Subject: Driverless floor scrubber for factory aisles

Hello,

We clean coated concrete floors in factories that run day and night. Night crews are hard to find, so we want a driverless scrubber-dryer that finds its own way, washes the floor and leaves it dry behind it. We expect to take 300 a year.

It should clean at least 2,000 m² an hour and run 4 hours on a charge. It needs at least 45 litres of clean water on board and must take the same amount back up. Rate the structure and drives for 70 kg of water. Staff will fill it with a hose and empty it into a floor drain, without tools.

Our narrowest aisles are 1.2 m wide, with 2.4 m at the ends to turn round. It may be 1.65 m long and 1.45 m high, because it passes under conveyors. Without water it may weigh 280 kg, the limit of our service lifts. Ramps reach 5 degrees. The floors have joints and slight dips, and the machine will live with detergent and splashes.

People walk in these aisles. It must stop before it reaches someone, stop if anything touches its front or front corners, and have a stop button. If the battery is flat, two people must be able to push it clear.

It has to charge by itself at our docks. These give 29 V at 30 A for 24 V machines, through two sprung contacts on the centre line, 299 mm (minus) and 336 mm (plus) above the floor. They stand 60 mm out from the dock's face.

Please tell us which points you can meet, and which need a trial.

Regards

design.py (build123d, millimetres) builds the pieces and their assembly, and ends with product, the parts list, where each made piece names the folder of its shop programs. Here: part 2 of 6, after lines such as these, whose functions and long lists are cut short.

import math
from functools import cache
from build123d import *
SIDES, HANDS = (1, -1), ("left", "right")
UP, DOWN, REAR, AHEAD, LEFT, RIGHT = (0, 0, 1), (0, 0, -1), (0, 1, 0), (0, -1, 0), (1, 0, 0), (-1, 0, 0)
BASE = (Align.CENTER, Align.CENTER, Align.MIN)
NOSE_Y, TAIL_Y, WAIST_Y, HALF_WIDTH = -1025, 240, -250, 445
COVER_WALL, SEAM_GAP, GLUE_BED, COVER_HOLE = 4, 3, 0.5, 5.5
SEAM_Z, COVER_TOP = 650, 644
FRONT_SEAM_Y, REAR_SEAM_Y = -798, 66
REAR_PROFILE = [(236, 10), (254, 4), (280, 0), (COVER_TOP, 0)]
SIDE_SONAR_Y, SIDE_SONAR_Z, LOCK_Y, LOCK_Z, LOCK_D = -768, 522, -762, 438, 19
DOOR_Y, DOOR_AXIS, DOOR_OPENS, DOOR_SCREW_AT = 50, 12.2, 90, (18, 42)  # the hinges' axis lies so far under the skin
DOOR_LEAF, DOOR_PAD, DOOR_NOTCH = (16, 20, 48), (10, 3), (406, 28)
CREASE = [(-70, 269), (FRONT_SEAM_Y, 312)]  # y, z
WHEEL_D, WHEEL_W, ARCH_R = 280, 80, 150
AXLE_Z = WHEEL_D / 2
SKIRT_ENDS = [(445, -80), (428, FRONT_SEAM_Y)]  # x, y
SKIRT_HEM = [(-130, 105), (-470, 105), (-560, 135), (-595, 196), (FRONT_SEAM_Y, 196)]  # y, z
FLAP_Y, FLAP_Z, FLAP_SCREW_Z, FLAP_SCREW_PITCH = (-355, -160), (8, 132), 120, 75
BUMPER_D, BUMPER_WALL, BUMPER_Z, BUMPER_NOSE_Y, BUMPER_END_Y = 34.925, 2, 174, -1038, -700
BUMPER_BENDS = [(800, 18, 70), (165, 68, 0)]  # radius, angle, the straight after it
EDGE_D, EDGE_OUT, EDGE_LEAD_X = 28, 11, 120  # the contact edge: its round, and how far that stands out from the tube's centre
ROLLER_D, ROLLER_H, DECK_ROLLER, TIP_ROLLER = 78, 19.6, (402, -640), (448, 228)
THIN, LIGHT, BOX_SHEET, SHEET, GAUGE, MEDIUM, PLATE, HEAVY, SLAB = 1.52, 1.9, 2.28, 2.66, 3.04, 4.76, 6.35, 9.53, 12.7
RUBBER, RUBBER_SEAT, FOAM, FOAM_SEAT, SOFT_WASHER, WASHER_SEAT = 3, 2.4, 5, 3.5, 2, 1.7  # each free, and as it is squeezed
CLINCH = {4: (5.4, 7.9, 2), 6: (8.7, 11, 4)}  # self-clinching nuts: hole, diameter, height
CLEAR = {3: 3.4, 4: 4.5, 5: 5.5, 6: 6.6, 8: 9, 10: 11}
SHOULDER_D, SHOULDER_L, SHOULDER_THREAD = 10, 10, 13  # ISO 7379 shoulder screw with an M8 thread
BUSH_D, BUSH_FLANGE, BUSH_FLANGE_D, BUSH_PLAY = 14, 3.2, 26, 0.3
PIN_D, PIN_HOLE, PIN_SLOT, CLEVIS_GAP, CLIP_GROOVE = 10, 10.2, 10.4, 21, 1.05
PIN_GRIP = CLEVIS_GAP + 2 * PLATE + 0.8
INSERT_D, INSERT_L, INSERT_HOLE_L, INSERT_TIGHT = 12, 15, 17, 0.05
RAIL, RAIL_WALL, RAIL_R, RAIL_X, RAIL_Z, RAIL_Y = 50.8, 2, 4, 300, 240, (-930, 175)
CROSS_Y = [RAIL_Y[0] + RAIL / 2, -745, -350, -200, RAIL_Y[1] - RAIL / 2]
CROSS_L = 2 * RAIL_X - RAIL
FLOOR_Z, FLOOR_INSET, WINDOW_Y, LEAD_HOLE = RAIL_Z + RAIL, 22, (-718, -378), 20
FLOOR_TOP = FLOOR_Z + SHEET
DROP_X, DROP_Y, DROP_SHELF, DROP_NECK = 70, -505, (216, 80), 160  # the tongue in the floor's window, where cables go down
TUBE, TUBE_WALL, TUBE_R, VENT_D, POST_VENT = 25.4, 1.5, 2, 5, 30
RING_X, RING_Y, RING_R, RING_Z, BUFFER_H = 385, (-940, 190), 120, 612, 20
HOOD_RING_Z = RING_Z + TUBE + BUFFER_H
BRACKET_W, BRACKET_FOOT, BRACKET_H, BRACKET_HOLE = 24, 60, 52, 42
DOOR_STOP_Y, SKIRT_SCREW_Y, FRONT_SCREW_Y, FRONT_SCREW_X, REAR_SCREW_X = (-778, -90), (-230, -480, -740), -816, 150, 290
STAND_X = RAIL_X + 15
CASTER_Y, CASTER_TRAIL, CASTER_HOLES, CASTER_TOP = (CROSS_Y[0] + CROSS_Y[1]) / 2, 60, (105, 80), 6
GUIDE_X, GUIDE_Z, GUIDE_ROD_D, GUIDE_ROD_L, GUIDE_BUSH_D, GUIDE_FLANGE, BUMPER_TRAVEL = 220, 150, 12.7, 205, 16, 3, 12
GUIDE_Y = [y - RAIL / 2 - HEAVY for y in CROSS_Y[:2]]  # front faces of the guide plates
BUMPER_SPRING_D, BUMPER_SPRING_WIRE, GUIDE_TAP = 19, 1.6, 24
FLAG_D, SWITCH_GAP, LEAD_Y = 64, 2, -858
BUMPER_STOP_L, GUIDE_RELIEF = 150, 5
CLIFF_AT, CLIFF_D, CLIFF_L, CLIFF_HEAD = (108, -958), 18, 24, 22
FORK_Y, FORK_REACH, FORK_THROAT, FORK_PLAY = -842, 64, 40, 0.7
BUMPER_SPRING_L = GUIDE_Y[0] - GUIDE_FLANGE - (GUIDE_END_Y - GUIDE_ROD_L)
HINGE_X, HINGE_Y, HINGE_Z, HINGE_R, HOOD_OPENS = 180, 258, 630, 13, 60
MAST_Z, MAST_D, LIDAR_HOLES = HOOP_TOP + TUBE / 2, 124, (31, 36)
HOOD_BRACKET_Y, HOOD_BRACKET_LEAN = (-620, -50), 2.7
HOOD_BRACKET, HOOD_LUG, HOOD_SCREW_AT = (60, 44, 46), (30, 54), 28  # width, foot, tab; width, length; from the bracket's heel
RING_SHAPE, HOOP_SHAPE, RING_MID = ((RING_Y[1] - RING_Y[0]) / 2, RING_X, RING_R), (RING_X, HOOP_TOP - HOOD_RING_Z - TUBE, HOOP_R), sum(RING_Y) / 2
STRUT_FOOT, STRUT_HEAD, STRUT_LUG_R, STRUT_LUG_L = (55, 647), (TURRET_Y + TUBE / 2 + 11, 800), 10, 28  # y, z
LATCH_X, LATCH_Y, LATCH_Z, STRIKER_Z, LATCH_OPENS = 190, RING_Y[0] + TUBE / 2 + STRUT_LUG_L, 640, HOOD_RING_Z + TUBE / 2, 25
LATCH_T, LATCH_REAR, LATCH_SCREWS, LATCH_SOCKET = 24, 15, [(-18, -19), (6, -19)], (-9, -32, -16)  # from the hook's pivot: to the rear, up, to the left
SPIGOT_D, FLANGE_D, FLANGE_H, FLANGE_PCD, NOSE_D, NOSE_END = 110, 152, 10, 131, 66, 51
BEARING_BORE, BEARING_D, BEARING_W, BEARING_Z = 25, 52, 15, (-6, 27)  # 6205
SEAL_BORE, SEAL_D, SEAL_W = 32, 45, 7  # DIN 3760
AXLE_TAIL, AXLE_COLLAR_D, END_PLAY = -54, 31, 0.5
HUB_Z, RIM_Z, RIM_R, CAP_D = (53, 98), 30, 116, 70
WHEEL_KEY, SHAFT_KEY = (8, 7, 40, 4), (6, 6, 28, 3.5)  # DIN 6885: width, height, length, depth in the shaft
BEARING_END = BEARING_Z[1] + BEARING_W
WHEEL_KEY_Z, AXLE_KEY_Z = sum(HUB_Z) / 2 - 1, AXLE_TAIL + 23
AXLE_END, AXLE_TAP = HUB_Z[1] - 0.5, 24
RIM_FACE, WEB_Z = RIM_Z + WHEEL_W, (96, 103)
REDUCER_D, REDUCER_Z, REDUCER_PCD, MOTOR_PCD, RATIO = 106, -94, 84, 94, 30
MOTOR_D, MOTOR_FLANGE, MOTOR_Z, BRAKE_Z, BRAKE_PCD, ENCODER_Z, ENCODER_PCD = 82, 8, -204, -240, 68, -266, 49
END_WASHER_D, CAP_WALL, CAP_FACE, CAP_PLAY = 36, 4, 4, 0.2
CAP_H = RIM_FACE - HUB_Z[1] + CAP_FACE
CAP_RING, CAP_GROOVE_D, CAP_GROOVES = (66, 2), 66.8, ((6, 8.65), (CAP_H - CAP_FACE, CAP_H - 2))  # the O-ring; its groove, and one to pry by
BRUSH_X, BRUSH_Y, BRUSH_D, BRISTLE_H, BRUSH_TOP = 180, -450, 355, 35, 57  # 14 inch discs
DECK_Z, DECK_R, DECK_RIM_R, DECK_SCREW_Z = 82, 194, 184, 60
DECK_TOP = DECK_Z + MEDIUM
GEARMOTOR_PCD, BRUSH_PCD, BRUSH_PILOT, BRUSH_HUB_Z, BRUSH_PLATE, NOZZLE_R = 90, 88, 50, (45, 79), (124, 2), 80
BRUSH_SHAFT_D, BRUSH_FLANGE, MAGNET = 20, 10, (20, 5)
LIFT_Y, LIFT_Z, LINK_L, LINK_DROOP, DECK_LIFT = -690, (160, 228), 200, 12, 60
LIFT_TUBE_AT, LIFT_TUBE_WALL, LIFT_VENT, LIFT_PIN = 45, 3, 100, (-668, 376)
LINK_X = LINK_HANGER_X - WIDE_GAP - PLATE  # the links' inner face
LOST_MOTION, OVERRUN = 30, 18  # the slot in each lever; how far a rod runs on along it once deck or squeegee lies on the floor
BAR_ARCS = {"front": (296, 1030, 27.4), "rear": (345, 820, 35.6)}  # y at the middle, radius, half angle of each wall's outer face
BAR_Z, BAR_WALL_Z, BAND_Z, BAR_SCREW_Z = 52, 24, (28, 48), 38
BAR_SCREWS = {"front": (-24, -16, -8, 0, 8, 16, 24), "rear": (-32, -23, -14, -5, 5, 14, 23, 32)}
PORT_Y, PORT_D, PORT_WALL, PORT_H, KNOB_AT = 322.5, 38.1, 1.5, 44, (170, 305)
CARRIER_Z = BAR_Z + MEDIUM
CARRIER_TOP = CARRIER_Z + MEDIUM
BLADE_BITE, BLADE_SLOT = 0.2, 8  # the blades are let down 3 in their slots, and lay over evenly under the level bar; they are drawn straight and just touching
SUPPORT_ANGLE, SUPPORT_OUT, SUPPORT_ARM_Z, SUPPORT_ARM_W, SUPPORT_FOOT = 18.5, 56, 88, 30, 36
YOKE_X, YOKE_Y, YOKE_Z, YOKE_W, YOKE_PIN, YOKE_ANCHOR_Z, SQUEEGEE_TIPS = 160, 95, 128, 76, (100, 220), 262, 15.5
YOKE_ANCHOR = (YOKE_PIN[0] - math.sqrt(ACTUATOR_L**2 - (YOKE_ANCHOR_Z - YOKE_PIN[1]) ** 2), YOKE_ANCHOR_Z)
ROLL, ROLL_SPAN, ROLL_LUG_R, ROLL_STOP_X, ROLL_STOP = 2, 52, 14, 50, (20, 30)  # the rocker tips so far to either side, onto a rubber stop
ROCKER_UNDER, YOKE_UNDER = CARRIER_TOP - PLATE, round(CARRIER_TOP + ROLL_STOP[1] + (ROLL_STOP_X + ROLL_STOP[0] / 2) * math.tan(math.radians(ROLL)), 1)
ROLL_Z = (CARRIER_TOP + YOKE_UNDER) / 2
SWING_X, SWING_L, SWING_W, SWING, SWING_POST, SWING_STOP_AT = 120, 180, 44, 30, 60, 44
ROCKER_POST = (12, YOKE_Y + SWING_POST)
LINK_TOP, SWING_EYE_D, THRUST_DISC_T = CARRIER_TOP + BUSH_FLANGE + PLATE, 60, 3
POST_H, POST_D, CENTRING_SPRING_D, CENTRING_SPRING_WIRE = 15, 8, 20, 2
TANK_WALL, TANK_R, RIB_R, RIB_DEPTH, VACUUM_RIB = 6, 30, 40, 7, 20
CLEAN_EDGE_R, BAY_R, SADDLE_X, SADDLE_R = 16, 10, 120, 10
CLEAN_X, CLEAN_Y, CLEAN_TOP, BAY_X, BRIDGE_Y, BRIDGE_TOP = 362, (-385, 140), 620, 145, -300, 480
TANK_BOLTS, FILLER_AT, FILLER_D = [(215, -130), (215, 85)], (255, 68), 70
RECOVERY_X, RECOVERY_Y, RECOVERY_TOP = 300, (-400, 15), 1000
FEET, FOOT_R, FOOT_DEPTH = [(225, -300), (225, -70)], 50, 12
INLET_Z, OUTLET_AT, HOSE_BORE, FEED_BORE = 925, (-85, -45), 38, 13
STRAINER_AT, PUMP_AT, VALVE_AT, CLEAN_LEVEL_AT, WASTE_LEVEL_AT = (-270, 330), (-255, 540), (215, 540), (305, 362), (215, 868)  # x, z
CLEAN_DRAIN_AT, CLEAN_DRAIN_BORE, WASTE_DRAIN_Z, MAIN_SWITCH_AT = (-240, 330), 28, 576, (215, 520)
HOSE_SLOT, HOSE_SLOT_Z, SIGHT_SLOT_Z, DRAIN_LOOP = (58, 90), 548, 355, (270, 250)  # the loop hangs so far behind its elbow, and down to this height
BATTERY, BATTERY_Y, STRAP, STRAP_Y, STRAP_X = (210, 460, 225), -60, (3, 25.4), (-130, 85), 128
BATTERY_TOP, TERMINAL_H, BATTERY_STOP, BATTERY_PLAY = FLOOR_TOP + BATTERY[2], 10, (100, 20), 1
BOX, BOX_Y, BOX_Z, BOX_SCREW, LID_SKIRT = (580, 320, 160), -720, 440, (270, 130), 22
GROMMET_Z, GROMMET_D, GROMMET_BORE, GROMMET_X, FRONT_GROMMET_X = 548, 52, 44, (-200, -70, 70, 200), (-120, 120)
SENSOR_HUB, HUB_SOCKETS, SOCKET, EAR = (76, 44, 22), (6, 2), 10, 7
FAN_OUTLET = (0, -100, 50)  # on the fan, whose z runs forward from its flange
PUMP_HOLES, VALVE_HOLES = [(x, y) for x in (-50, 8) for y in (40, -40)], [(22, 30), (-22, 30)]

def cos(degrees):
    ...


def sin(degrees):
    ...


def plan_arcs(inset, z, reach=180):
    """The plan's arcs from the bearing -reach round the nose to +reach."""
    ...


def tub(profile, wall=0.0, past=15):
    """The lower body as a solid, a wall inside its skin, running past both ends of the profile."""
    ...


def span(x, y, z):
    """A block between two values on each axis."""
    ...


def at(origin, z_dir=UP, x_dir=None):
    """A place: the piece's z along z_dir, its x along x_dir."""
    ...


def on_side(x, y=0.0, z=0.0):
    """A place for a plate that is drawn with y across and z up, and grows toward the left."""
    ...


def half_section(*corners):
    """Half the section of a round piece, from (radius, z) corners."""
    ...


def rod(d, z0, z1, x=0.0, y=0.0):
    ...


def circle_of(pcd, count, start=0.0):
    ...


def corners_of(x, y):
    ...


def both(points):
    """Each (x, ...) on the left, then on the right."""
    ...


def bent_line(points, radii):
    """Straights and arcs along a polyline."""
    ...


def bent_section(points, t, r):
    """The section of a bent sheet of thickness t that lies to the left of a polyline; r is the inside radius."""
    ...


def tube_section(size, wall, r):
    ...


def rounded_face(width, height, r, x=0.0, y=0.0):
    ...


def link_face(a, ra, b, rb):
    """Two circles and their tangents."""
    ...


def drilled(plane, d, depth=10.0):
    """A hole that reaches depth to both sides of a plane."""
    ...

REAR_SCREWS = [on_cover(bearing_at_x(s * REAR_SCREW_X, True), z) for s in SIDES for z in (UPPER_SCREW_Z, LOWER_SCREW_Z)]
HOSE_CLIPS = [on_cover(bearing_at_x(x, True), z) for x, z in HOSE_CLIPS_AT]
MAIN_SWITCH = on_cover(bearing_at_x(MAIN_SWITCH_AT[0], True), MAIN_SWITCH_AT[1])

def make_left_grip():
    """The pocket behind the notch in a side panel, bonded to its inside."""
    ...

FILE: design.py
def make_right_grip():
    with BuildPart() as grip:
        mirror(make_left_grip(), Plane.YZ)
    return grip.part


def rear_windows():
    """Slots for the suction hose and both drain hoses, whose ends pass through them, and notches for the hood's hinges."""
    slots = [(0, HOSE_SLOT_Z), (OUTLET_AT[0], HOSE_SLOT_Z), (CLEAN_DRAIN_AT[0], SIGHT_SLOT_Z)]
    return [*(rounded_face(*HOSE_SLOT, 25, *p) for p in slots), *(rounded_face(44, 96, 8, s * (HINGE_X + 6), COVER_TOP) for s in SIDES)]


def rear_holes():
    return [(p, COVER_HOLE) for p in REAR_SCREWS + HOSE_CLIPS] + [(MAIN_SWITCH, LOCK_D)]


def make_rear_cover():
    with BuildPart() as cover:
        add(tub(REAR_PROFILE))
        add(tub(REAR_PROFILE, COVER_WALL), mode=Mode.SUBTRACT)
        add(span((-500, 500), (REAR_SEAM_Y + SEAM_GAP, TAIL_Y + 10), (REAR_PROFILE[0][0], COVER_TOP)), mode=Mode.INTERSECT)
        for window in rear_windows():
            extrude(Plane.XZ.offset(-TAIL_Y - 10) * window, amount=60, mode=Mode.SUBTRACT)
        add(drilled(on_side(0, 0, AXLE_Z), 2 * ARCH_R, 500), mode=Mode.SUBTRACT)  # the wheel arches
        add([drilled(p, d) for p, d in rear_holes()], mode=Mode.SUBTRACT)
    return cover.part


def skirt_plane(side):
    """The skirt's outer face: x runs to the rear from abreast of the axle, y up, z to the left."""
    (x0, y0), (x1, y1) = SKIRT_ENDS
    way = Vector(side * (x0 - x1), y0 - y1).normalized()
    return Plane((side * (x0 - y0 * (x0 - x1) / (y0 - y1)), 0, 0), x_dir=way, z_dir=way.cross(Vector(UP)))


def on_skirt(side, y, z, depth=0.0):
    plane = skirt_plane(side)
    return Plane(plane.from_local_coords((y, z, -side * depth)), x_dir=plane.x_dir * side, z_dir=plane.z_dir * side)


FLAP_SCREW_Y = [sum(FLAP_Y) / 2 + k * FLAP_SCREW_PITCH for k in (-1, 0, 1)]


def make_side_skirt():
    with BuildPart() as skirt:
        with BuildSketch():
            Polygon(*((y, z - SEAM_GAP) for y, z in CREASE), *SKIRT_HEM[::-1], align=None)
            with Locations((0, AXLE_Z)):
                Circle(ARCH_R, mode=Mode.SUBTRACT)
            with Locations(*((y, FLOOR_Z - BRACKET_HOLE) for y in SKIRT_SCREW_Y)):
                Circle(COVER_HOLE / 2, mode=Mode.SUBTRACT)
            with Locations(*((y, FLAP_SCREW_Z) for y in FLAP_SCREW_Y)):
                Circle(CLEAR[4] / 2, mode=Mode.SUBTRACT)
        extrude(amount=LIGHT, dir=UP)
    return skirt.part


def make_flap():
    with BuildPart() as flap:
        with BuildSketch():
            add(rounded_face(FLAP_Y[1] - FLAP_Y[0], FLAP_Z[1] - FLAP_Z[0], 5, sum(FLAP_Y) / 2, sum(FLAP_Z) / 2))
            with Locations(*((y, FLAP_SCREW_Z) for y in FLAP_SCREW_Y)):
                Circle(CLEAR[4] / 2, mode=Mode.SUBTRACT)
        extrude(amount=RUBBER)
    return flap.part


def make_flap_strip():
    with BuildPart() as strip:
        with BuildSketch():
            add(rounded_face(FLAP_Y[1] - FLAP_Y[0] - 10, 20, 4, sum(FLAP_Y) / 2, FLAP_SCREW_Z))
            with Locations(*((y, FLAP_SCREW_Z) for y in FLAP_SCREW_Y)):
                Circle(2, mode=Mode.SUBTRACT)
        extrude(amount=MEDIUM)
    return strip.part


# ================================================================ bumper
def bumper_line(inset=0.0):
    """The left half of the bumper's centre line, or of a line inside it, as edges at z = 0."""
    here, heading, edges = Vector(0, BUMPER_NOSE_Y + inset), 0, []
    for radius, angle, straight in BUMPER_BENDS:
        centre = here + Vector(-sin(heading), cos(heading)) * (radius - inset)
        arc = [centre + Vector(sin(heading + t), -cos(heading + t)) * (radius - inset) for t in (0, angle / 2, angle)]
        heading += angle
        run = straight or round((BUMPER_END_Y - arc[2].Y) / sin(heading))
        here = arc[2] + Vector(cos(heading), sin(heading)) * run
        edges += [Edge.make_three_point_arc(*arc), Edge.make_line(arc[2], here)]
    return edges


def bumper_path(inset=0.0):
    first, *left = bumper_line(inset)
    end = first @ 1
    return [e.mirror(Plane.YZ) for e in left[::-1]] + [Edge.make_three_point_arc((-end.X, end.Y), first @ 0, end)] + left


def make_bumper():
    path = Wire(bumper_path())
    with BuildPart() as bumper:
        with BuildSketch(Plane(path @ 0, z_dir=path % 0)):
            Circle(BUMPER_D / 2)
            Circle(BUMPER_D / 2 - BUMPER_WALL, mode=Mode.SUBTRACT)
        sweep(path=path)
    return bumper.part


def make_contact_edge():
    """A bought rubber switching strip. It runs round both flanks, which the guides cannot feel."""
    path = Wire(bumper_path())
    out = (path % 0).cross(Vector(UP))
    with BuildPart() as edge:
        with BuildSketch(Plane(path @ 0, x_dir=out * math.copysign(1, out.X * (path @ 0).X), z_dir=path % 0)):
            with Locations((EDGE_OUT, 0)):
                Circle(EDGE_D / 2)
            Circle(BUMPER_D / 2 + 0.1, mode=Mode.SUBTRACT)
        sweep(path=path)
    return edge.part


def make_bumper_plate():
    """The shelf inside the tube; its rear edge meets the stops, clear of the guide plates, and its wings run in the forks."""
    edge, back = bumper_path(BUMPER_D / 2)[1:-1], GUIDE_Y[0] - BUMPER_TRAVEL
    end = edge[-1] @ 1
    inner = [(end.X - 40, end.Y), (end.X - 40, back + 60), (GUIDE_X + 90, back), (GUIDE_X + 35, back), (GUIDE_X + 28, back - GUIDE_RELIEF), (GUIDE_X - 50, back - GUIDE_RELIEF), (GUIDE_X - 90, back - 28)]
    with BuildPart() as plate:
        rear = Wire.make_polygon([end, *inner, *((-x, y) for x, y in inner[::-1]), (-end.X, end.Y)], close=False)
        extrude(Face(Wire(edge + list(rear.edges()))), amount=MEDIUM, dir=UP)
    return plate.part


def make_bumper_lug():
    with BuildPart() as lug:
        with BuildSketch():
            Circle(18)
            Rectangle(36, BUMPER_Z - MEDIUM / 2 - GUIDE_Z, align=(Align.CENTER, Align.MIN))
            Circle(CLEAR[8] / 2, mode=Mode.SUBTRACT)
        extrude(amount=HEAVY)
    return lug.part


def make_bumper_fork():
    """Welded to a rail; it catches a wing of the bumper's plate when a foot treads on the tube. x runs outward from the rail."""
    low, high = RAIL_Z + 5 - BUMPER_Z, FLOOR_Z - 5 - BUMPER_Z
    with BuildPart() as fork:
        with BuildSketch():
            Polygon((0, high), (0, low), (18, -18), (FORK_REACH, -18), (FORK_REACH, 14), (22, high), align=None)
            add(rounded_face(2 * (FORK_REACH - FORK_THROAT), MEDIUM + 2 * FORK_PLAY, 2.5, FORK_REACH), mode=Mode.SUBTRACT)
        extrude(amount=PLATE, dir=UP)
    return fork.part


def make_bumper_stop():
    """A gusset under the front cross member, welded along a rail: a collision goes through it, and not through the guides."""
    face, corner, top = GUIDE_Y[0], RAIL_Y[0] + RAIL, RAIL_Z + 38
    with BuildPart() as stop:
        with BuildSketch():
            Polygon((face, BUMPER_Z - 12), (face + 25, BUMPER_Z - 12), (face + BUMPER_STOP_L, RAIL_Z), (face + BUMPER_STOP_L, top), (corner, top), (corner, RAIL_Z), (face, RAIL_Z), align=None)
        extrude(amount=HEAVY)
    return stop.part


def make_switch_flag():
    """Ends a guide rod. Its switch sees it only while the bumper is out, so a broken lead stops the robot too."""
    return flange_disc(FLAG_D, CLEAR[8], GAUGE)


def make_guide_plate():
    with BuildPart() as plate:
        with BuildSketch():
            Circle(22)
            Rectangle(44, RAIL_Z + 36 - GUIDE_Z, align=(Align.CENTER, Align.MIN))
            Circle(GUIDE_BUSH_D / 2, mode=Mode.SUBTRACT)
            with Locations((0, BUMPER_Z - GUIDE_Z)):
                Circle(6, mode=Mode.SUBTRACT)  # M12 x 1; the rear two plates carry the bumper switches
        extrude(amount=HEAVY)
    return plate.part


def make_guide_bush():
    bore, r = GUIDE_ROD_D / 2 + 0.2, GUIDE_BUSH_D / 2 + 0.045
    with BuildPart() as bush:
        revolve(half_section((bore, -GUIDE_FLANGE), (12, -GUIDE_FLANGE), (12, 0), (r, 0), (r, 8.5), (r - 0.5, 9), (bore, 9)), Axis.Z)
    return bush.part


def make_guide_rod():
    with BuildPart() as bar:
        Cylinder(GUIDE_ROD_D / 2, GUIDE_ROD_L, align=BASE)
        chamfer(bar.edges().filter_by(GeomType.CIRCLE), 0.5)
        add([rod(8, 0, GUIDE_TAP), rod(8, GUIDE_ROD_L - GUIDE_TAP, GUIDE_ROD_L)], mode=Mode.SUBTRACT)
    return bar.part


def coil(d, wire, length):
    with BuildPart() as spring:
        Cylinder(d / 2, length, align=BASE)
        Cylinder(d / 2 - wire, length, align=BASE, mode=Mode.SUBTRACT)
    return spring.part


def make_bumper_spring():
    return coil(BUMPER_SPRING_D, BUMPER_SPRING_WIRE, BUMPER_SPRING_L)


# ================================================================ frame
def make_rail():
    with BuildPart() as rail:
        extrude(tube_section(RAIL, RAIL_WALL, RAIL_R), amount=RAIL_Y[1] - RAIL_Y[0])
    return rail.part


def make_cross_member():
    with BuildPart() as member:
        extrude(tube_section(RAIL, RAIL_WALL, RAIL_R), amount=CROSS_L)
        add(drilled(at((0, -RAIL / 2, CROSS_L / 2), AHEAD), VENT_D, 5), mode=Mode.SUBTRACT)
    return member.part


def make_post():
    with BuildPart() as post:
        extrude(tube_section(TUBE, TUBE_WALL, TUBE_R), amount=RING_Z - FLOOR_TOP)
        add(drilled(at((0, -TUBE / 2, POST_VENT), AHEAD), VENT_D, 5), mode=Mode.SUBTRACT)
    return post.part


def hoop_line(half_width, reach, r):
    """A U that opens toward -x, its ends at x = 0."""
    return bent_line([(0, -half_width), (reach, -half_width), (reach, half_width), (0, half_width)], [r, r])


def square_hoop(half_width, reach, r):
    with BuildPart() as hoop:
        sweep(Plane((0, -half_width, 0), x_dir=UP, z_dir=(1, 0, 0)) * tube_section(TUBE, TUBE_WALL, TUBE_R), Wire(hoop_line(half_width, reach, r)))
    return hoop.part


def make_ring_half():
    """Two make the body's top rail, and two more the hood's."""
    return square_hoop(*RING_SHAPE)


def make_hoop():
    """Carries the lidar over the recovery tank."""
    return square_hoop(*HOOP_SHAPE)


STRAP_SCREWS = both([(STRAP_X, y) for y in STRAP_Y])
FLOOR_GROMMETS = [*both([(DROP_X, DROP_Y)]), (0, RECOVERY_Y[0] - FOAM_SEAT - FAN_OUTLET[2])]  # the wheels' cables, and the fan's exhaust


def make_floor_plate():
    with BuildPart() as plate:
        with BuildSketch():
            add(Face(Wire(plan_arcs(FLOOR_INSET, 0))))
            add(rounded_face(CROSS_L, WINDOW_Y[1] - WINDOW_Y[0], 20, 0, sum(WINDOW_Y) / 2), mode=Mode.SUBTRACT)
            add(rounded_face(*DROP_SHELF, 20, 0, DROP_Y))
            with Locations((0, DROP_Y)):
                Rectangle(DROP_NECK, WINDOW_Y[1] - DROP_Y, align=(Align.CENTER, Align.MIN))
            with Locations(*FLOOR_GROMMETS):
                Circle(GROMMET_D / 2, mode=Mode.SUBTRACT)
            with Locations(*both(TANK_BOLTS), *STRAP_SCREWS):
                Circle(CLEAR[6] / 2, mode=Mode.SUBTRACT)
            with Locations(*both([(GUIDE_X, LEAD_Y)])):
                Circle(LEAD_HOLE / 2, mode=Mode.SUBTRACT)  # the bumper switches' leads
            with Locations(*both([CLIFF_AT])):
                Circle(CLIFF_D / 2 + 0.25, mode=Mode.SUBTRACT)
            for s in SIDES:  # the doors' tails swing into these notches
                add(rounded_face(60, DOOR_NOTCH[1], 5, s * (DOOR_NOTCH[0] + 30), DOOR_Y + 4 + DOOR_NOTCH[1] / 2), mode=Mode.SUBTRACT)
        extrude(amount=SHEET, dir=UP)
    return plate.part


def make_battery_stop():
    with BuildPart() as stop:
        with BuildSketch():
            Rectangle(*BATTERY_STOP, align=(Align.CENTER, Align.MIN))
            fillet(vertices().group_by(Axis.Y)[-1], 5)
        extrude(amount=MEDIUM)
    return stop.part


CASTER_SCREWS = corners_of(CASTER_HOLES[0] / 2, CASTER_HOLES[1] / 2)


def make_caster_plate():
    with BuildPart() as plate:
        with BuildSketch():
            Rectangle(CASTER_HOLES[0] + 55, CROSS_Y[1] - CROSS_Y[0] - RAIL)
            with Locations(*CASTER_SCREWS):
                Circle(5, mode=Mode.SUBTRACT)
        extrude(amount=SLAB)
    return plate.part


FLANGE_SCREWS = circle_of(FLANGE_PCD, 4, 45)


def make_axle_hanger():
    with BuildPart() as hanger:
        with BuildSketch():
            Circle(FLANGE_D / 2 + 6)
            Rectangle(FLANGE_D + 12, FLOOR_Z - 10 - AXLE_Z, align=(Align.CENTER, Align.MIN))
            Circle(SPIGOT_D / 2 + 0.15, mode=Mode.SUBTRACT)
            with Locations(*FLANGE_SCREWS):
                Circle(4, mode=Mode.SUBTRACT)
        extrude(amount=HEAVY)
    return hanger.part


def make_link_hanger():
    with BuildPart() as hanger:
        with BuildSketch():
            Polygon((-14, 0), (14, 0), (40, RAIL_Z - LIFT_Z[0]), (40, RAIL_Z + 38 - LIFT_Z[0]), (-20, RAIL_Z + 38 - LIFT_Z[0]), (-20, RAIL_Z - LIFT_Z[0]), align=None)
            Circle(14)
            with Locations((0, 0), (0, LIFT_Z[1] - LIFT_Z[0])):
                Circle(4, mode=Mode.SUBTRACT)
        extrude(amount=PLATE)
    return hanger.part


def make_yoke_hanger():
    face, under = CROSS_Y[-1] - RAIL / 2 - YOKE_Y, RAIL_Z - YOKE_Z
    with BuildPart() as hanger:
        with BuildSketch():
            Polygon((-18, 0), (18, 0), (face + 40, under), (face, under), (face, under + 38), (-5, under + 38), align=None)
            Circle(18)
            Circle(BUSH_D / 2, mode=Mode.SUBTRACT)
        extrude(amount=PLATE)
    return hanger.part


def make_deck_anchor():
    """One of two cheeks for the deck actuator's rear pin."""
    low = FLOOR_TOP - LIFT_PIN[1]
    with BuildPart() as anchor:
        with BuildSketch():
            Polygon((-55, low), (12, low), (12, 0), (-12, 0), align=None)
            Circle(12)
            Circle(PIN_HOLE / 2, mode=Mode.SUBTRACT)
        extrude(amount=PLATE)
    return anchor.part


def make_squeegee_anchor():
    with BuildPart() as anchor:
        with BuildSketch():
            Circle(12)
            Rectangle(YOKE_ANCHOR[0] - CROSS_Y[3] - RAIL / 2, 24, align=(Align.MAX, Align.CENTER))
            Circle(PIN_HOLE / 2, mode=Mode.SUBTRACT)
        extrude(amount=PLATE)
    return anchor.part


def make_cover_bracket():
    """Its tab's face is z = 0 with the screw on the axis; its foot lies toward -y and reaches in toward -z."""
    with BuildPart() as bracket:
        section = bent_section([(-BRACKET_HOLE, -BRACKET_FOOT), (-BRACKET_HOLE, 0), (BRACKET_H - BRACKET_HOLE, 0)][::-1], MEDIUM, MEDIUM)
        extrude(Plane.YZ * section, amount=BRACKET_W / 2, both=True)
        add(rod(4, -MEDIUM, 0), mode=Mode.SUBTRACT)
    return bracket.part


def make_box_stand():
    """A channel on its side, x across and y up, along z; its top flange has clinch nuts for the box."""
    height = BOX_Z - FLOOR_TOP
    with BuildPart() as stand:
        extrude(bent_section([(-36, 0), (0, 0), (0, height), (-62, height)], SHEET, SHEET), amount=BOX[1] / 2 - 10, both=True)
        for s in SIDES:
            extrude(Plane.YZ * rounded_face(80, 100, 20, height / 2, s * 70), amount=5, both=True, mode=Mode.SUBTRACT)
            add(drilled(at((BOX_SCREW[0] - STAND_X, height, s * BOX_SCREW[1]), REAR), CLINCH[6][0], 5), mode=Mode.SUBTRACT)
    return stand.part


def make_hinge_lug():
    face = RING_Y[1] + TUBE / 2 - HINGE_Y
    with BuildPart() as lug:
        with BuildSketch():
            Polygon((face, RING_Z + 2 - HINGE_Z), (0, -HINGE_R), (0, HINGE_R), (face, RING_Z + TUBE - 2 - HINGE_Z), align=None)
            Circle(HINGE_R)
            Circle(4, mode=Mode.SUBTRACT)
        extrude(amount=PLATE, dir=UP)
    return lug.part


def make_hinge_arm():
    """Reaches from the hood's rail under the hood's rim to the hinge."""
    face, low = RING_Y[1] + TUBE / 2 - HINGE_Y, HOOD_RING_Z - HINGE_Z
    with BuildPart() as arm:
        with BuildSketch():
            Polygon((face, low + TUBE - 2), (face, low - 6), (face + 6, low - 12), (face + 14, -HINGE_R), (0, -HINGE_R), (0, HINGE_R), (face + 24, HINGE_R), (face + 20, low + TUBE - 2), align=None)
            Circle(HINGE_R)
            Circle(BUSH_D / 2, mode=Mode.SUBTRACT)
        extrude(amount=PLATE)
    return arm.part


def make_strut_lug():
    with BuildPart() as lug:
        with BuildSketch():
            Circle(STRUT_LUG_R)
            Rectangle(2 * STRUT_LUG_R, STRUT_LUG_L, align=(Align.CENTER, Align.MAX))
            Circle(4, mode=Mode.SUBTRACT)
        extrude(amount=PLATE)
    return lug.part


def make_hood_bracket():
    """Its tab, at x = 0, leans with the hood and is bonded to it in a jig; its foot has a clinch nut."""
    width, foot, tab = HOOD_BRACKET
    with BuildPart() as bracket:
        section = bent_section([(-foot, 0), (0, 0), (-tab * sin(HOOD_BRACKET_LEAN), tab * cos(HOOD_BRACKET_LEAN))], LIGHT, LIGHT)
        extrude(Plane.XZ * section, amount=width / 2, both=True)
        add(rod(CLINCH[6][0], 0, LIGHT, -HOOD_SCREW_AT), mode=Mode.SUBTRACT)
    return bracket.part


def make_hood_lug():
    """Welded on the hood's rail; a bracket of the shell stands on it, and is screwed from below."""
    width, length = HOOD_LUG
    with BuildPart() as lug:
        with BuildSketch():
            add(rounded_face(length, width, 5, 12 - length / 2))
            Circle(CLEAR[6] / 2, mode=Mode.SUBTRACT)
        extrude(amount=MEDIUM)
    return lug.part


def make_latch_plate():
    """Welded behind the top rail; the origin is the pivot of the latch's hook."""
    with BuildPart() as plate:
        with BuildSketch():
            with Locations((-STRUT_LUG_L, RING_Z - LATCH_Z)):
                Rectangle(STRUT_LUG_L + LATCH_REAR, TUBE, align=(Align.MIN, Align.MIN))
            with Locations(*LATCH_SCREWS):
                Circle(2.5, mode=Mode.SUBTRACT)
        extrude(amount=PLATE)
    return plate.part


HUB_SCREWS = [(0, s * (SENSOR_HUB[1] / 2 + EAR)) for s in SIDES]


def make_mast_plate():
    with BuildPart() as plate:
        with BuildSketch():
            Circle(MAST_D / 2)
            with Locations(*corners_of(*LIDAR_HOLES)):
                Circle(CLEAR[5] / 2, mode=Mode.SUBTRACT)
            with Locations(*HUB_SCREWS):
                Circle(2, mode=Mode.SUBTRACT)
        extrude(amount=MEDIUM)
    return plate.part


# ================================================================ wheel units
def keyway(key, shaft_d, z):
    """The round-ended seat of a parallel key in a shaft along z, on its +x side."""
    width, _, length, depth = key
    with BuildPart() as seat:
        with BuildSketch(Plane((shaft_d / 2 - depth, 0, z), x_dir=UP, z_dir=(1, 0, 0))):
            SlotOverall(length, width)
        extrude(amount=10)
    return seat.part


def key_top(key, shaft_d):
    """How far from the axis the keyway in a hub reaches."""
    return shaft_d / 2 - key[3] + key[1] + 0.3


def hub_keyway(key, shaft_d, z0, z1):
    return span((0, key_top(key, shaft_d)), (-key[0] / 2, key[0] / 2), (z0, z1))


REDUCER_SCREWS, MOTOR_SCREWS = circle_of(REDUCER_PCD, 4), circle_of(MOTOR_PCD, 4, 45)
BRAKE_SCREWS, ENCODER_SCREWS = circle_of(BRAKE_PCD, 3, 60), circle_of(ENCODER_PCD, 2, 90)


def make_axle_housing():
    """The wheel's bearing is pressed against the shoulder; the reducer's floats in a sliding fit."""
    bore, slip, seal, spigot, flange, nose = BEARING_D / 2 - 0.01, BEARING_D / 2 + 0.01, SEAL_D / 2, SPIGOT_D / 2 - 0.05, FLANGE_D / 2, NOSE_D / 2
    with BuildPart() as housing:
        revolve(half_section((slip + 0.8, -FLANGE_H), (spigot - 0.8, -FLANGE_H), (spigot, 0.8 - FLANGE_H), (spigot, 0), (flange, 0), (flange, FLANGE_H - 0.8), (flange - 0.8, FLANGE_H),
                             (nose + 2, FLANGE_H), (nose, FLANGE_H + 2), (nose, NOSE_END - 1), (nose - 1, NOSE_END), (seal + 0.5, NOSE_END), (seal, NOSE_END - 0.5),
                             (seal, BEARING_END), (bore, BEARING_END), (bore, BEARING_Z[1] - 1), (slip, BEARING_Z[1] - 2), (slip, 0.8 - FLANGE_H)), Axis.Z)
        add([rod(CLEAR[8], -1, FLANGE_H, *p) for p in FLANGE_SCREWS] + [rod(CLEAR[6], -FLANGE_H, FLANGE_H, *p) for p in REDUCER_SCREWS], mode=Mode.SUBTRACT)
    return housing.part


def make_axle():
    seat, collar, hub = BEARING_BORE / 2 + 0.005, AXLE_COLLAR_D / 2, BEARING_BORE / 2 - 0.015
    inner = BEARING_Z[0] + BEARING_W
    with BuildPart() as axle:
        revolve(half_section((0, AXLE_TAIL), (hub - 1, AXLE_TAIL), (hub, AXLE_TAIL + 1), (hub, BEARING_Z[0] - 1), (seat, BEARING_Z[0]), (seat, inner), (collar, inner),
                             (collar, BEARING_Z[1]), (seat, BEARING_Z[1]), (seat, BEARING_END), (hub, BEARING_END + 1), (hub, AXLE_END - 1), (hub - 1, AXLE_END), (0, AXLE_END)), Axis.Z)
        add([keyway(WHEEL_KEY, BEARING_BORE, WHEEL_KEY_Z), keyway(WHEEL_KEY, BEARING_BORE, AXLE_KEY_Z), rod(8, AXLE_END - AXLE_TAP, AXLE_END)], mode=Mode.SUBTRACT)
    return axle.part


def make_seal_sleeve():
    bore, r, length = BEARING_BORE / 2 + 0.03, SEAL_BORE / 2, HUB_Z[0] - BEARING_END
    with BuildPart() as sleeve:
        revolve(half_section((bore, 0), (r, 0), (r, length - 1), (r - 0.5, length), (bore, length)), Axis.Z)
    return sleeve.part


def rim_corners():
    """The wheel's section, from the bore round the hub, the web and the rim to the seat of the cap; a third number is a fillet."""
    bore, cap = BEARING_BORE / 2, CAP_D / 2
    return [(bore + 0.5, HUB_Z[0]), (27, HUB_Z[0]), (29, 82, 8), (48, WEB_Z[0], 8), (RIM_R - 8, WEB_Z[0], 4), (RIM_R - 6, RIM_Z), (RIM_R, RIM_Z), (RIM_R, RIM_FACE), (RIM_R - 7, RIM_FACE),
            (RIM_R - 9, WEB_Z[1], 4), (cap + 12, WEB_Z[1], 4), (cap + 7, RIM_FACE), (cap + 0.5, RIM_FACE), (cap, RIM_FACE - 0.5), (cap, HUB_Z[1]), (bore, HUB_Z[1]), (bore, HUB_Z[0] + 0.5)]


def filleted_section(corners):
    """Half the section of a round piece, from (radius, z) or (radius, z, fillet) corners."""
    with BuildSketch() as section:
        Polygon(*(corner[:2] for corner in corners), align=None)
        for r, z, radius in (corner for corner in corners if len(corner) == 3):
            fillet(section.vertices().sort_by_distance((r, z))[0], radius)
    return Plane.XZ * section.sketch.face()


def make_wheel():
    with BuildPart() as wheel:
        revolve(filleted_section(rim_corners()), Axis.Z)
        add(hub_keyway(WHEEL_KEY, BEARING_BORE, *HUB_Z), mode=Mode.SUBTRACT)
    return wheel.part


def make_tyre():
    with BuildPart() as tyre:
        revolve(half_section((RIM_R, RIM_Z), (WHEEL_D / 2, RIM_Z), (WHEEL_D / 2, RIM_FACE), (RIM_R, RIM_FACE)), Axis.Z)
        fillet(tyre.edges().filter_by(GeomType.CIRCLE).group_by(SortBy.RADIUS)[-1], 10)
    return tyre.part


def make_hub_cap():
    """Held in the wheel by an O-ring."""
    r, hollow = (CAP_D - CAP_PLAY) / 2, CAP_D / 2 - CAP_WALL
    with BuildPart() as cap:
        revolve(half_section((hollow, 0), (r - 0.8, 0), (r, 0.8), (r, CAP_H - 1), (r - 1, CAP_H), (0, CAP_H), (0, CAP_H - CAP_FACE), (hollow, CAP_H - CAP_FACE)), Axis.Z)
        add([Pos(0, 0, low) * coil(CAP_D, (CAP_D - CAP_GROOVE_D) / 2, high - low) for low, high in CAP_GROOVES], mode=Mode.SUBTRACT)
    return cap.part


def flange_disc(d, bore, t, holes=()):
    with BuildPart() as disc:
        with BuildSketch():
            Circle(d / 2)
            if bore:
                Circle(bore / 2, mode=Mode.SUBTRACT)
            if holes:
                with Locations(*holes):
                    Circle(CLEAR[6] / 2, mode=Mode.SUBTRACT)
        extrude(amount=t)
    return disc.part


def make_end_washer():
    return flange_disc(END_WASHER_D, CLEAR[8], GAUGE)


# ================================================================ brush deck
GEARMOTOR_SCREWS, BRUSH_PINS, BRUSH_MAGNETS = circle_of(GEARMOTOR_PCD, 4, 45), circle_of(BRUSH_PCD, 3, 60), circle_of(BRUSH_PCD, 3)
DECK_PIVOT_Y = LIFT_Y + LINK_L * cos(LINK_DROOP)
DECK_PIVOT_Z = [z - LINK_L * sin(LINK_DROOP) for z in LIFT_Z]


def make_deck_plate():
    """Its origin lies midway between the brushes."""
    with BuildPart() as plate:
        with BuildSketch():
            SlotCenterToCenter(2 * BRUSH_X, 2 * DECK_R)
            for s in SIDES:
                roller = (s * DECK_ROLLER[0], DECK_ROLLER[1] - BRUSH_Y)
                add(link_face((s * (BRUSH_X + 95), -80), 55, roller, 22))
            for s in SIDES:
                with Locations((s * DECK_ROLLER[0], DECK_ROLLER[1] - BRUSH_Y)):
                    Circle(4, mode=Mode.SUBTRACT)
                with Locations((s * (BRUSH_X - NOZZLE_R), 0)):
                    Circle(6, mode=Mode.SUBTRACT)  # M12 x 1, for the nozzle
                with Locations((s * BRUSH_X, 0)):
                    Circle(25.15, mode=Mode.SUBTRACT)
                    with Locations(*GEARMOTOR_SCREWS):
                        Circle(CLEAR[8] / 2, mode=Mode.SUBTRACT)
        extrude(amount=MEDIUM, dir=UP)
    return plate.part


def round_the_deck(r):
    """The five screw places of one half of the deck's rim, at a radius."""
    arc = [at((BRUSH_X + r * cos(a), r * sin(a), DECK_SCREW_Z), (cos(a), sin(a), 0), UP) for a in (-55, 0, 55)]
    return arc + [at((45, s * r, DECK_SCREW_Z), (0, s, 0)) for s in SIDES]

def deck_half(r, t, z0, z1, hole):
    """A strip that runs round one brush: two straights and a half turn of inside radius r."""
    with BuildPart() as strip:
        with BuildSketch(Plane.XY.offset(z0)):
            SlotCenterToCenter(2 * BRUSH_X, 2 * (r + t))
            SlotCenterToCenter(2 * BRUSH_X, 2 * r, mode=Mode.SUBTRACT)
            split(bisect_by=Plane.YZ.offset(0.5))
        extrude(amount=z1 - z0)
        add([drilled(p, hole, 6) for p in round_the_deck(r)], mode=Mode.SUBTRACT)
    return strip.part


def make_deck_rim():
    return deck_half(DECK_RIM_R, MEDIUM, DECK_SCREW_Z - 18, DECK_Z, 4)


def make_deck_skirt():
    return deck_half(DECK_RIM_R + MEDIUM, RUBBER, 4, DECK_SCREW_Z + 12, CLEAR[4])


def make_deck_band():
    return deck_half(DECK_RIM_R + MEDIUM + RUBBER_SEAT, THIN, DECK_SCREW_Z - 10, DECK_SCREW_Z + 10, CLEAR[4])


def make_deck_lug():
    top = DECK_PIVOT_Z[1] - DECK_TOP
    with BuildPart() as lug:
        with BuildSketch():
            Polygon((-45, 0), (45, 0), (15, top), (-15, top), align=None)
            with Locations((0, top)):
                Circle(15)
            with Locations(*((0, z - DECK_TOP) for z in DECK_PIVOT_Z)):
                Circle(4, mode=Mode.SUBTRACT)
        extrude(amount=PLATE)
    return lug.part


def make_brush_hub():
    """Drives the brush by three pins, and holds it up by three magnets."""
    (low, high), bore, pilot, top = BRUSH_HUB_Z, BRUSH_SHAFT_D / 2, BRUSH_PILOT / 2, BRUSH_TOP + BRUSH_FLANGE
    with BuildPart() as hub:
        revolve(half_section((bore, low), (pilot - 2, low), (pilot, low + 2), (pilot, BRUSH_TOP), (60, BRUSH_TOP), (60, top - 1), (59, top), (22, top), (20, top + 2), (20, high),
                             (bore + 0.5, high), (bore, high - 0.5)), Axis.Z)
        add(hub_keyway(SHAFT_KEY, BRUSH_SHAFT_D, low, high), mode=Mode.SUBTRACT)
        add([rod(8, BRUSH_TOP, top, *p) for p in BRUSH_PINS] + [rod(MAGNET[0] + 0.5, BRUSH_TOP, BRUSH_TOP + MAGNET[1], *p) for p in BRUSH_MAGNETS], mode=Mode.SUBTRACT)
    return hub.part


def make_lower_link():
    with BuildPart() as link:
        with BuildSketch():
            add(link_face((0, 0), 15, (LINK_L, 0), 15))
            with Locations((0, 0), (LINK_L, 0)):
                Circle(BUSH_D / 2, mode=Mode.SUBTRACT)
        extrude(amount=PLATE, dir=UP)
    return link.part


def make_lift_arm():
    with BuildPart() as arm:
        with BuildSketch():
            add(link_face((0, 0), 21, (LINK_L, 0), 15))
            with Locations((0, 0), (LINK_L, 0)):
                Circle(BUSH_D / 2, mode=Mode.SUBTRACT)
        extrude(amount=PLATE, dir=UP)
    return arm.part


def make_lift_tube():
    with BuildPart() as tube:
        add(coil(TUBE, LIFT_TUBE_WALL, 2 * LINK_X))
        add(drilled(at((0, -TUBE / 2, LIFT_VENT), AHEAD), VENT_D, 6), mode=Mode.SUBTRACT)
    return tube.part


LIFT_TUBE = (LIFT_Y + LIFT_TUBE_AT * cos(LINK_DROOP), LIFT_Z[1] - LIFT_TUBE_AT * sin(LINK_DROOP))


def lost_motion(pin, width):
    """A slot that runs to the rear from an actuator's pin, or the eye round it."""
    return link_face(pin, width / 2, (pin[0] + LOST_MOTION, pin[1]), width / 2)


def make_lift_lever():
    """The actuator lifts by the slot's front end; with its rod run out, the deck follows the floor by its own weight."""
    y, z = LIFT_PIN[0] - LIFT_TUBE[0], LIFT_PIN[1] - LIFT_TUBE[1]
    with BuildPart() as lever:
        with BuildSketch():
            Polygon((-22, 0), (22, 0), (y + LOST_MOTION + 13, z), (y - 13, z), align=None)
            Circle(22)
            add(lost_motion((y, z), 26))
            Circle(TUBE / 2 + 0.15, mode=Mode.SUBTRACT)
            add(lost_motion((y, z), PIN_SLOT), mode=Mode.SUBTRACT)
        extrude(amount=PLATE, dir=UP)
    return lever.part


def make_pivot_bush():
    """z = 0 is the face that the shoulder screw seats on."""
    bore, r, end = SHOULDER_D / 2 + 0.08, BUSH_D / 2 + 0.045, SHOULDER_L - BUSH_PLAY
    with BuildPart() as bush:
        revolve(half_section((bore, BUSH_PLAY), (BUSH_FLANGE_D / 2, BUSH_PLAY), (BUSH_FLANGE_D / 2, BUSH_FLANGE), (r, BUSH_FLANGE), (r, end - 0.4), (r - 0.4, end), (bore, end)), Axis.Z)
    return bush.part


def make_clevis_pin():
    r = PIN_D / 2
    with BuildPart() as pin:
        revolve(half_section((0, -3), (7.5, -3), (7.5, 0), (r, 0), (r, PIN_GRIP + 3.2), (r - 0.8, PIN_GRIP + 4), (0, PIN_GRIP + 4)), Axis.Z)
        add(Pos(0, 0, PIN_GRIP) * coil(PIN_D + 2, 2, CLIP_GROOVE), mode=Mode.SUBTRACT)  # for a DIN 6799 clip, size 8
    return pin.part


def make_roller():
    with BuildPart() as wheel:
        Cylinder(ROLLER_D / 2, ROLLER_H, align=BASE)
        chamfer(wheel.edges().filter_by(GeomType.CIRCLE).sort_by(Axis.Z)[-1], 4)
        chamfer(wheel.edges().filter_by(GeomType.CIRCLE).sort_by(Axis.Z)[0], 2)
        add(rod(SHOULDER_D + 0.2, 0, ROLLER_H), mode=Mode.SUBTRACT)
    return wheel.part


# ================================================================ squeegee
def on_bar(which, angle, out=0.0, z=0.0):
    """A point on the front or rear wall, out from its outer face."""
    y, r, _ = BAR_ARCS[which]
    reach = r + (out if which == "rear" else -out)
    return Vector(reach * sin(angle), y - r + reach * cos(angle), z)


def bar_screws(which, out):
    way = 1 if which == "rear" else -1
    return [at(on_bar(which, a, out, BAR_SCREW_Z), (way * sin(a), way * cos(a), 0), UP) for a in BAR_SCREWS[which]]


def bar_strip(which, out, t, z0, z1, hole, notches=(), slot=0):
    """A strip rolled to one wall of the bar; its holes may be slots that run upward."""
    y, r, half = BAR_ARCS[which]
    with BuildPart() as strip:
        section = Wire.make_polygon([on_bar(which, half, o, z) for o, z in ((out, z0), (out + t, z0), (out + t, z1), (out, z1))])
        revolve(Face(section), Axis((0, y - r, 0), UP), 2 * half)
        cuts = [at(on_bar(which, a), UP, (cos(a), -sin(a), 0)) * span((-3, 3), (-10, 10), (z0 - 1, z0 + 9)) for a in notches]
        opening = Solid.extrude(Pos(0, 0, -10) * link_face((0, 0), hole / 2, (slot, 0), hole / 2), (0, 0, 20)) if slot else rod(hole, -10, 10)
        add([p * opening for p in bar_screws(which, 0)] + cuts, mode=Mode.SUBTRACT)
    return strip.part


def make_front_wall():
    return bar_strip("front", -MEDIUM, MEDIUM, BAR_WALL_Z, BAR_Z, 4)


def make_rear_wall():
    return bar_strip("rear", -MEDIUM, MEDIUM, BAR_WALL_Z, BAR_Z, 4)


def make_front_blade():
    """Its notches let water and fast air into the channel."""
    return bar_strip("front", 0, RUBBER, -BLADE_BITE, BAR_Z, CLEAR[4], range(-22, 23, 4), BLADE_SLOT)


def make_rear_blade():
    return bar_strip("rear", 0, RUBBER, -BLADE_BITE, BAR_Z, CLEAR[4], slot=BLADE_SLOT)


def make_front_band():
    return bar_strip("front", RUBBER_SEAT, THIN, *BAND_Z, CLEAR[4])


def make_rear_band():
    return bar_strip("rear", RUBBER_SEAT, THIN, *BAND_Z, CLEAR[4])


def make_squeegee_plate():
    front, rear = ([on_bar(which, k * BAR_ARCS[which][2], RUBBER + 1) for k in (-1, 0, 1)] for which in BAR_ARCS)
    with BuildPart() as plate:
        with BuildSketch():
            add(Face(Wire([Edge.make_three_point_arc(*front), Edge.make_three_point_arc(*rear), *(Edge.make_line(front[k], rear[k]) for k in (0, 2))])))
            with Locations(*both([TIP_ROLLER])):
                Circle(24)
            with Locations(*both([TIP_ROLLER])):
                Circle(4, mode=Mode.SUBTRACT)
            with Locations(*both([KNOB_AT])):
                Circle(CLEAR[8] / 2, mode=Mode.SUBTRACT)
            with Locations((0, PORT_Y)):
                Circle(PORT_D / 2 - PORT_WALL, mode=Mode.SUBTRACT)
        extrude(amount=MEDIUM, dir=UP)
    return plate.part


def make_suction_port():
    return coil(PORT_D, PORT_WALL, PORT_H)


def make_support_arm():
    """Welded on the bar, whose rear wall is at y = 0. A caster's stem screws through it, and sets the bar's height and pitch."""
    with BuildPart() as arm:
        section = bent_section([(-SUPPORT_FOOT, CARRIER_Z), (0, CARRIER_Z), (0, SUPPORT_ARM_Z), (SUPPORT_OUT + 14, SUPPORT_ARM_Z)], MEDIUM, 6)
        extrude(Plane.YZ * section, amount=SUPPORT_ARM_W / 2, both=True)
        add(rod(8, SUPPORT_ARM_Z, SUPPORT_ARM_Z + MEDIUM, 0, SUPPORT_OUT), mode=Mode.SUBTRACT)
    return arm.part


def make_carrier():
    """Its two slots open to the rear, so that a bar which snags pulls out."""
    knob_x, knob_y = KNOB_AT
    with BuildPart() as carrier:
        with BuildSketch(Plane.XY.offset(CARRIER_Z)):
            side = [(SWING_X + 25, YOKE_Y + SWING_L - 30), (knob_x + 22, knob_y - 25), (knob_x + 22, knob_y + 18), (knob_x - 30, knob_y + 22), (60, PORT_Y - 30)]
            Polygon(*side, *((-x, y) for x, y in side[::-1]), align=None)
            for s in SIDES:
                add(link_face((s * knob_x, knob_y), CLEAR[8] / 2, (s * knob_x, knob_y + 40), CLEAR[8] / 2), mode=Mode.SUBTRACT)
            with Locations(*both([(SWING_X, YOKE_Y + SWING_L)])):
                Circle(4, mode=Mode.SUBTRACT)
        extrude(amount=MEDIUM, dir=UP)
    return carrier.part


SWING_STOP = (SWING_X - SWING_STOP_AT * sin(SWING) - (SWING_W / 2 + 4) * cos(SWING), YOKE_Y + SWING_STOP_AT * cos(SWING) - (SWING_W / 2 + 4) * sin(SWING))


def make_yoke():
    """Hangs from the frame by its ears, and carries the rocker."""
    with BuildPart() as yoke:
        section = bent_section([(-YOKE_X, YOKE_Z + 15), (-YOKE_X, YOKE_UNDER), (YOKE_X, YOKE_UNDER), (YOKE_X, YOKE_Z + 15)], PLATE, 11)
        extrude(Plane.XZ.offset(-YOKE_Y) * section, amount=YOKE_W / 2, both=True)
        add([drilled(at((s * YOKE_X, YOKE_Y, YOKE_Z), (s, 0, 0)), 8) for s in SIDES], mode=Mode.SUBTRACT)
    return yoke.part


def make_rocker():
    """Carries the two swing links, and tips sideways under the yoke, so that both ends of the bar stay on the floor."""
    with BuildPart() as rocker:
        with BuildSketch(Plane.XY.offset(ROCKER_UNDER)):
            add(rounded_face(2 * SWING_X + YOKE_W, YOKE_W, 30, 0, YOKE_Y))
            add(rounded_face(2 * ROCKER_POST[0] + 24, 60, 10, 0, ROCKER_POST[1] - 18))
            for x, y, d in both([(SWING_X, YOKE_Y, 8), (*SWING_STOP, 8), (*ROCKER_POST, 6), (ROLL_STOP_X, YOKE_Y, 6)]):
                with Locations((x, y)):
                    Circle(d / 2, mode=Mode.SUBTRACT)
        extrude(amount=PLATE, dir=UP)
    return rocker.part


def roll_lug(hole):
    with BuildPart() as lug:
        with BuildSketch():
            Circle(ROLL_LUG_R)
            Rectangle(2 * ROLL_LUG_R, ROLL_Z - CARRIER_TOP, align=(Align.CENTER, Align.MAX))
            Circle(hole / 2, mode=Mode.SUBTRACT)
        extrude(amount=PLATE)
    return lug.part


def make_rocker_lug():
    return roll_lug(8)


def make_yoke_lug():
    return roll_lug(BUSH_D)


def make_yoke_lever():
    """Slotted like the deck's, so that the squeegee follows the floor."""
    low = YOKE_UNDER + PLATE - YOKE_PIN[1]
    with BuildPart() as lever:
        with BuildSketch():
            Polygon((-25, low), (25, low), (LOST_MOTION + 13, 0), (-13, 0), align=None)
            add(lost_motion((0, 0), 26))
            add(lost_motion((0, 0), PIN_SLOT), mode=Mode.SUBTRACT)
        extrude(amount=PLATE, dir=UP)
    return lever.part


def make_swing_link():
    with BuildPart() as link:
        with BuildSketch():
            add(link_face((0, 0), SWING_W / 2, (0, SWING_L), SWING_W / 2))
            Circle(SWING_EYE_D / 2)
            fillet([v for v in vertices() if 0 < v.Y < SWING_STOP_AT], 10)
            with Locations((0, 0), (0, SWING_L)):
                Circle(BUSH_D / 2, mode=Mode.SUBTRACT)
            with Locations((0, SWING_POST)):
                Circle(3, mode=Mode.SUBTRACT)
        extrude(amount=PLATE, dir=UP)
    return link.part


def make_thrust_disc():
    """Lies between the rocker and a link's eye, and takes the weight of the lifted squeegee off the bush."""
    return flange_disc(SWING_EYE_D + 8, BUSH_FLANGE_D + 0.5, THRUST_DISC_T)


def make_spring_post():
    """A bought anchor; the spring's hook lies in its groove."""
    with BuildPart() as post:
        add([rod(6, -6, 0), hexagon(10, 0, 4), rod(POST_D, 4, POST_H + 4)])
        add(Pos(0, 0, POST_H - 1) * coil(POST_D + 2, 2.6, 2), mode=Mode.SUBTRACT)
    return post.part


def spring_ends(side):
    """From the face of the post on the rocker to that of the post on a link."""
    a, b = Vector(side * ROCKER_POST[0], ROCKER_POST[1], CARRIER_TOP + POST_H), Vector(side * SWING_X, YOKE_Y + SWING_POST, LINK_TOP + POST_H)
    way = (b - a).normalized()
    return a + way * POST_D / 2, b - way * POST_D / 2


CENTRING_SPRING_L = (spring_ends(1)[1] - spring_ends(1)[0]).length


def make_centring_spring():
    return coil(CENTRING_SPRING_D, CENTRING_SPRING_WIRE, CENTRING_SPRING_L)


# ================================================================ tanks
def rib(point, way, inward, wall, depth=RIB_DEPTH, reach=1000):
    """A stiffening flute in a tank's face, grown by a wall; it ends round, so far past a point."""
    r, centre = RIB_R + wall, Vector(point) - Vector(inward) * (RIB_R - depth)
    with BuildPart() as flute:
        revolve(filleted_section([(0, -1000), (r, -1000), (r, reach + wall, r - 6), (0, reach + wall)]), Axis.Z)
    return at(centre, way, Vector(inward) * -1) * flute.part


def ball(r, x, y, z):
    return Solid.make_sphere(r, Plane((x, y, z)))


def insert_boss(place, wall):
    """The blind hole for an insert, grown by the wall that closes over its core pin, a little thicker on the hot pin."""
    skin = wall and wall + 0.4
    r, depth = INSERT_D / 2 + skin, INSERT_HOLE_L + skin
    with BuildPart() as boss:
        revolve(filleted_section([(0, -depth), (r, -depth, skin + 1), (r, 1), (0, 1)]), Axis.Z)
    return place * boss.part


@cache
def clean_body(wall):
    """The clean tank, a wall inside its skin: a leg on each side of the battery, and a low bridge in front of it."""
    front, rear = CLEAN_Y
    with BuildPart() as tank:
        with BuildSketch(Plane.XY.offset(FLOOR_TOP + wall)) as plan:
            side = [(CLEAN_X - wall, front + wall), (CLEAN_X - wall, rear - wall), (BAY_X + wall, rear - wall), (BAY_X + wall, BRIDGE_Y - wall)]
            Polygon(*side, *((-x, y) for x, y in side[::-1]), align=None)
            for (x, y), r in zip(side, (TANK_R - wall, 2 * TANK_R + 4 - wall, TANK_R - wall, BAY_R + wall)):
                fillet([v for v in plan.vertices() if math.dist((abs(v.X), v.Y), (x, y)) < 0.1], r)
        extrude(amount=CLEAN_TOP - FLOOR_TOP - 2 * wall)
        fillet(tank.edges().group_by(Axis.Z)[0] + tank.edges().group_by(Axis.Z)[-1], CLEAN_EDGE_R - wall)
        extrude(Plane.XZ.offset(-front + 10) * rounded_face(2 * (SADDLE_X + wall), 400 + 2 * wall, TANK_R + wall, 0, BRIDGE_TOP + 200), amount=front - BRIDGE_Y - 20, mode=Mode.SUBTRACT)
        fillet([e for e in tank.edges(Select.LAST) if is_sharp(tank.part, e)], SADDLE_R - wall)
        add([rib((0, y, FLOOR_TOP), (1, 0, 0), UP, wall) for y in (-190, -10)], mode=Mode.SUBTRACT)
        add([rib((s * CLEAN_X, y, 0), UP, (-s, 0, 0), wall) for s in SIDES for y in (-240, -70)], mode=Mode.SUBTRACT)
        add([rib((x, front, 0), UP, REAR, wall) for x in (-158, 158)], mode=Mode.SUBTRACT)
        add([rib((s * BAY_X, y, 0), UP, (s, 0, 0), wall) for s in SIDES for y in (-190, -10)], mode=Mode.SUBTRACT)
        add([ball(FOOT_R + 0.5 + wall, x, y, CLEAN_TOP + FOOT_R - FOOT_DEPTH) for x, y in both(FEET)], mode=Mode.SUBTRACT)
        add([insert_boss(place, wall) for place in CLEAN_INSERTS], mode=Mode.SUBTRACT)
    return tank.part


def is_sharp(part, edge):
    normals = [face.normal_at(edge @ 0.5) for face in part.faces() if edge in face.edges()]
    return normals[0].get_angle(normals[-1]) > 5


def on_clean_front(x, z):
    return at((x, CLEAN_Y[0], z), AHEAD)


PUMP_SCREWS = [on_clean_front(*PUMP_AT) * Pos(*p) for p in PUMP_HOLES]
VALVE_SCREWS = [on_clean_front(*VALVE_AT) * Pos(*p) for p in VALVE_HOLES]
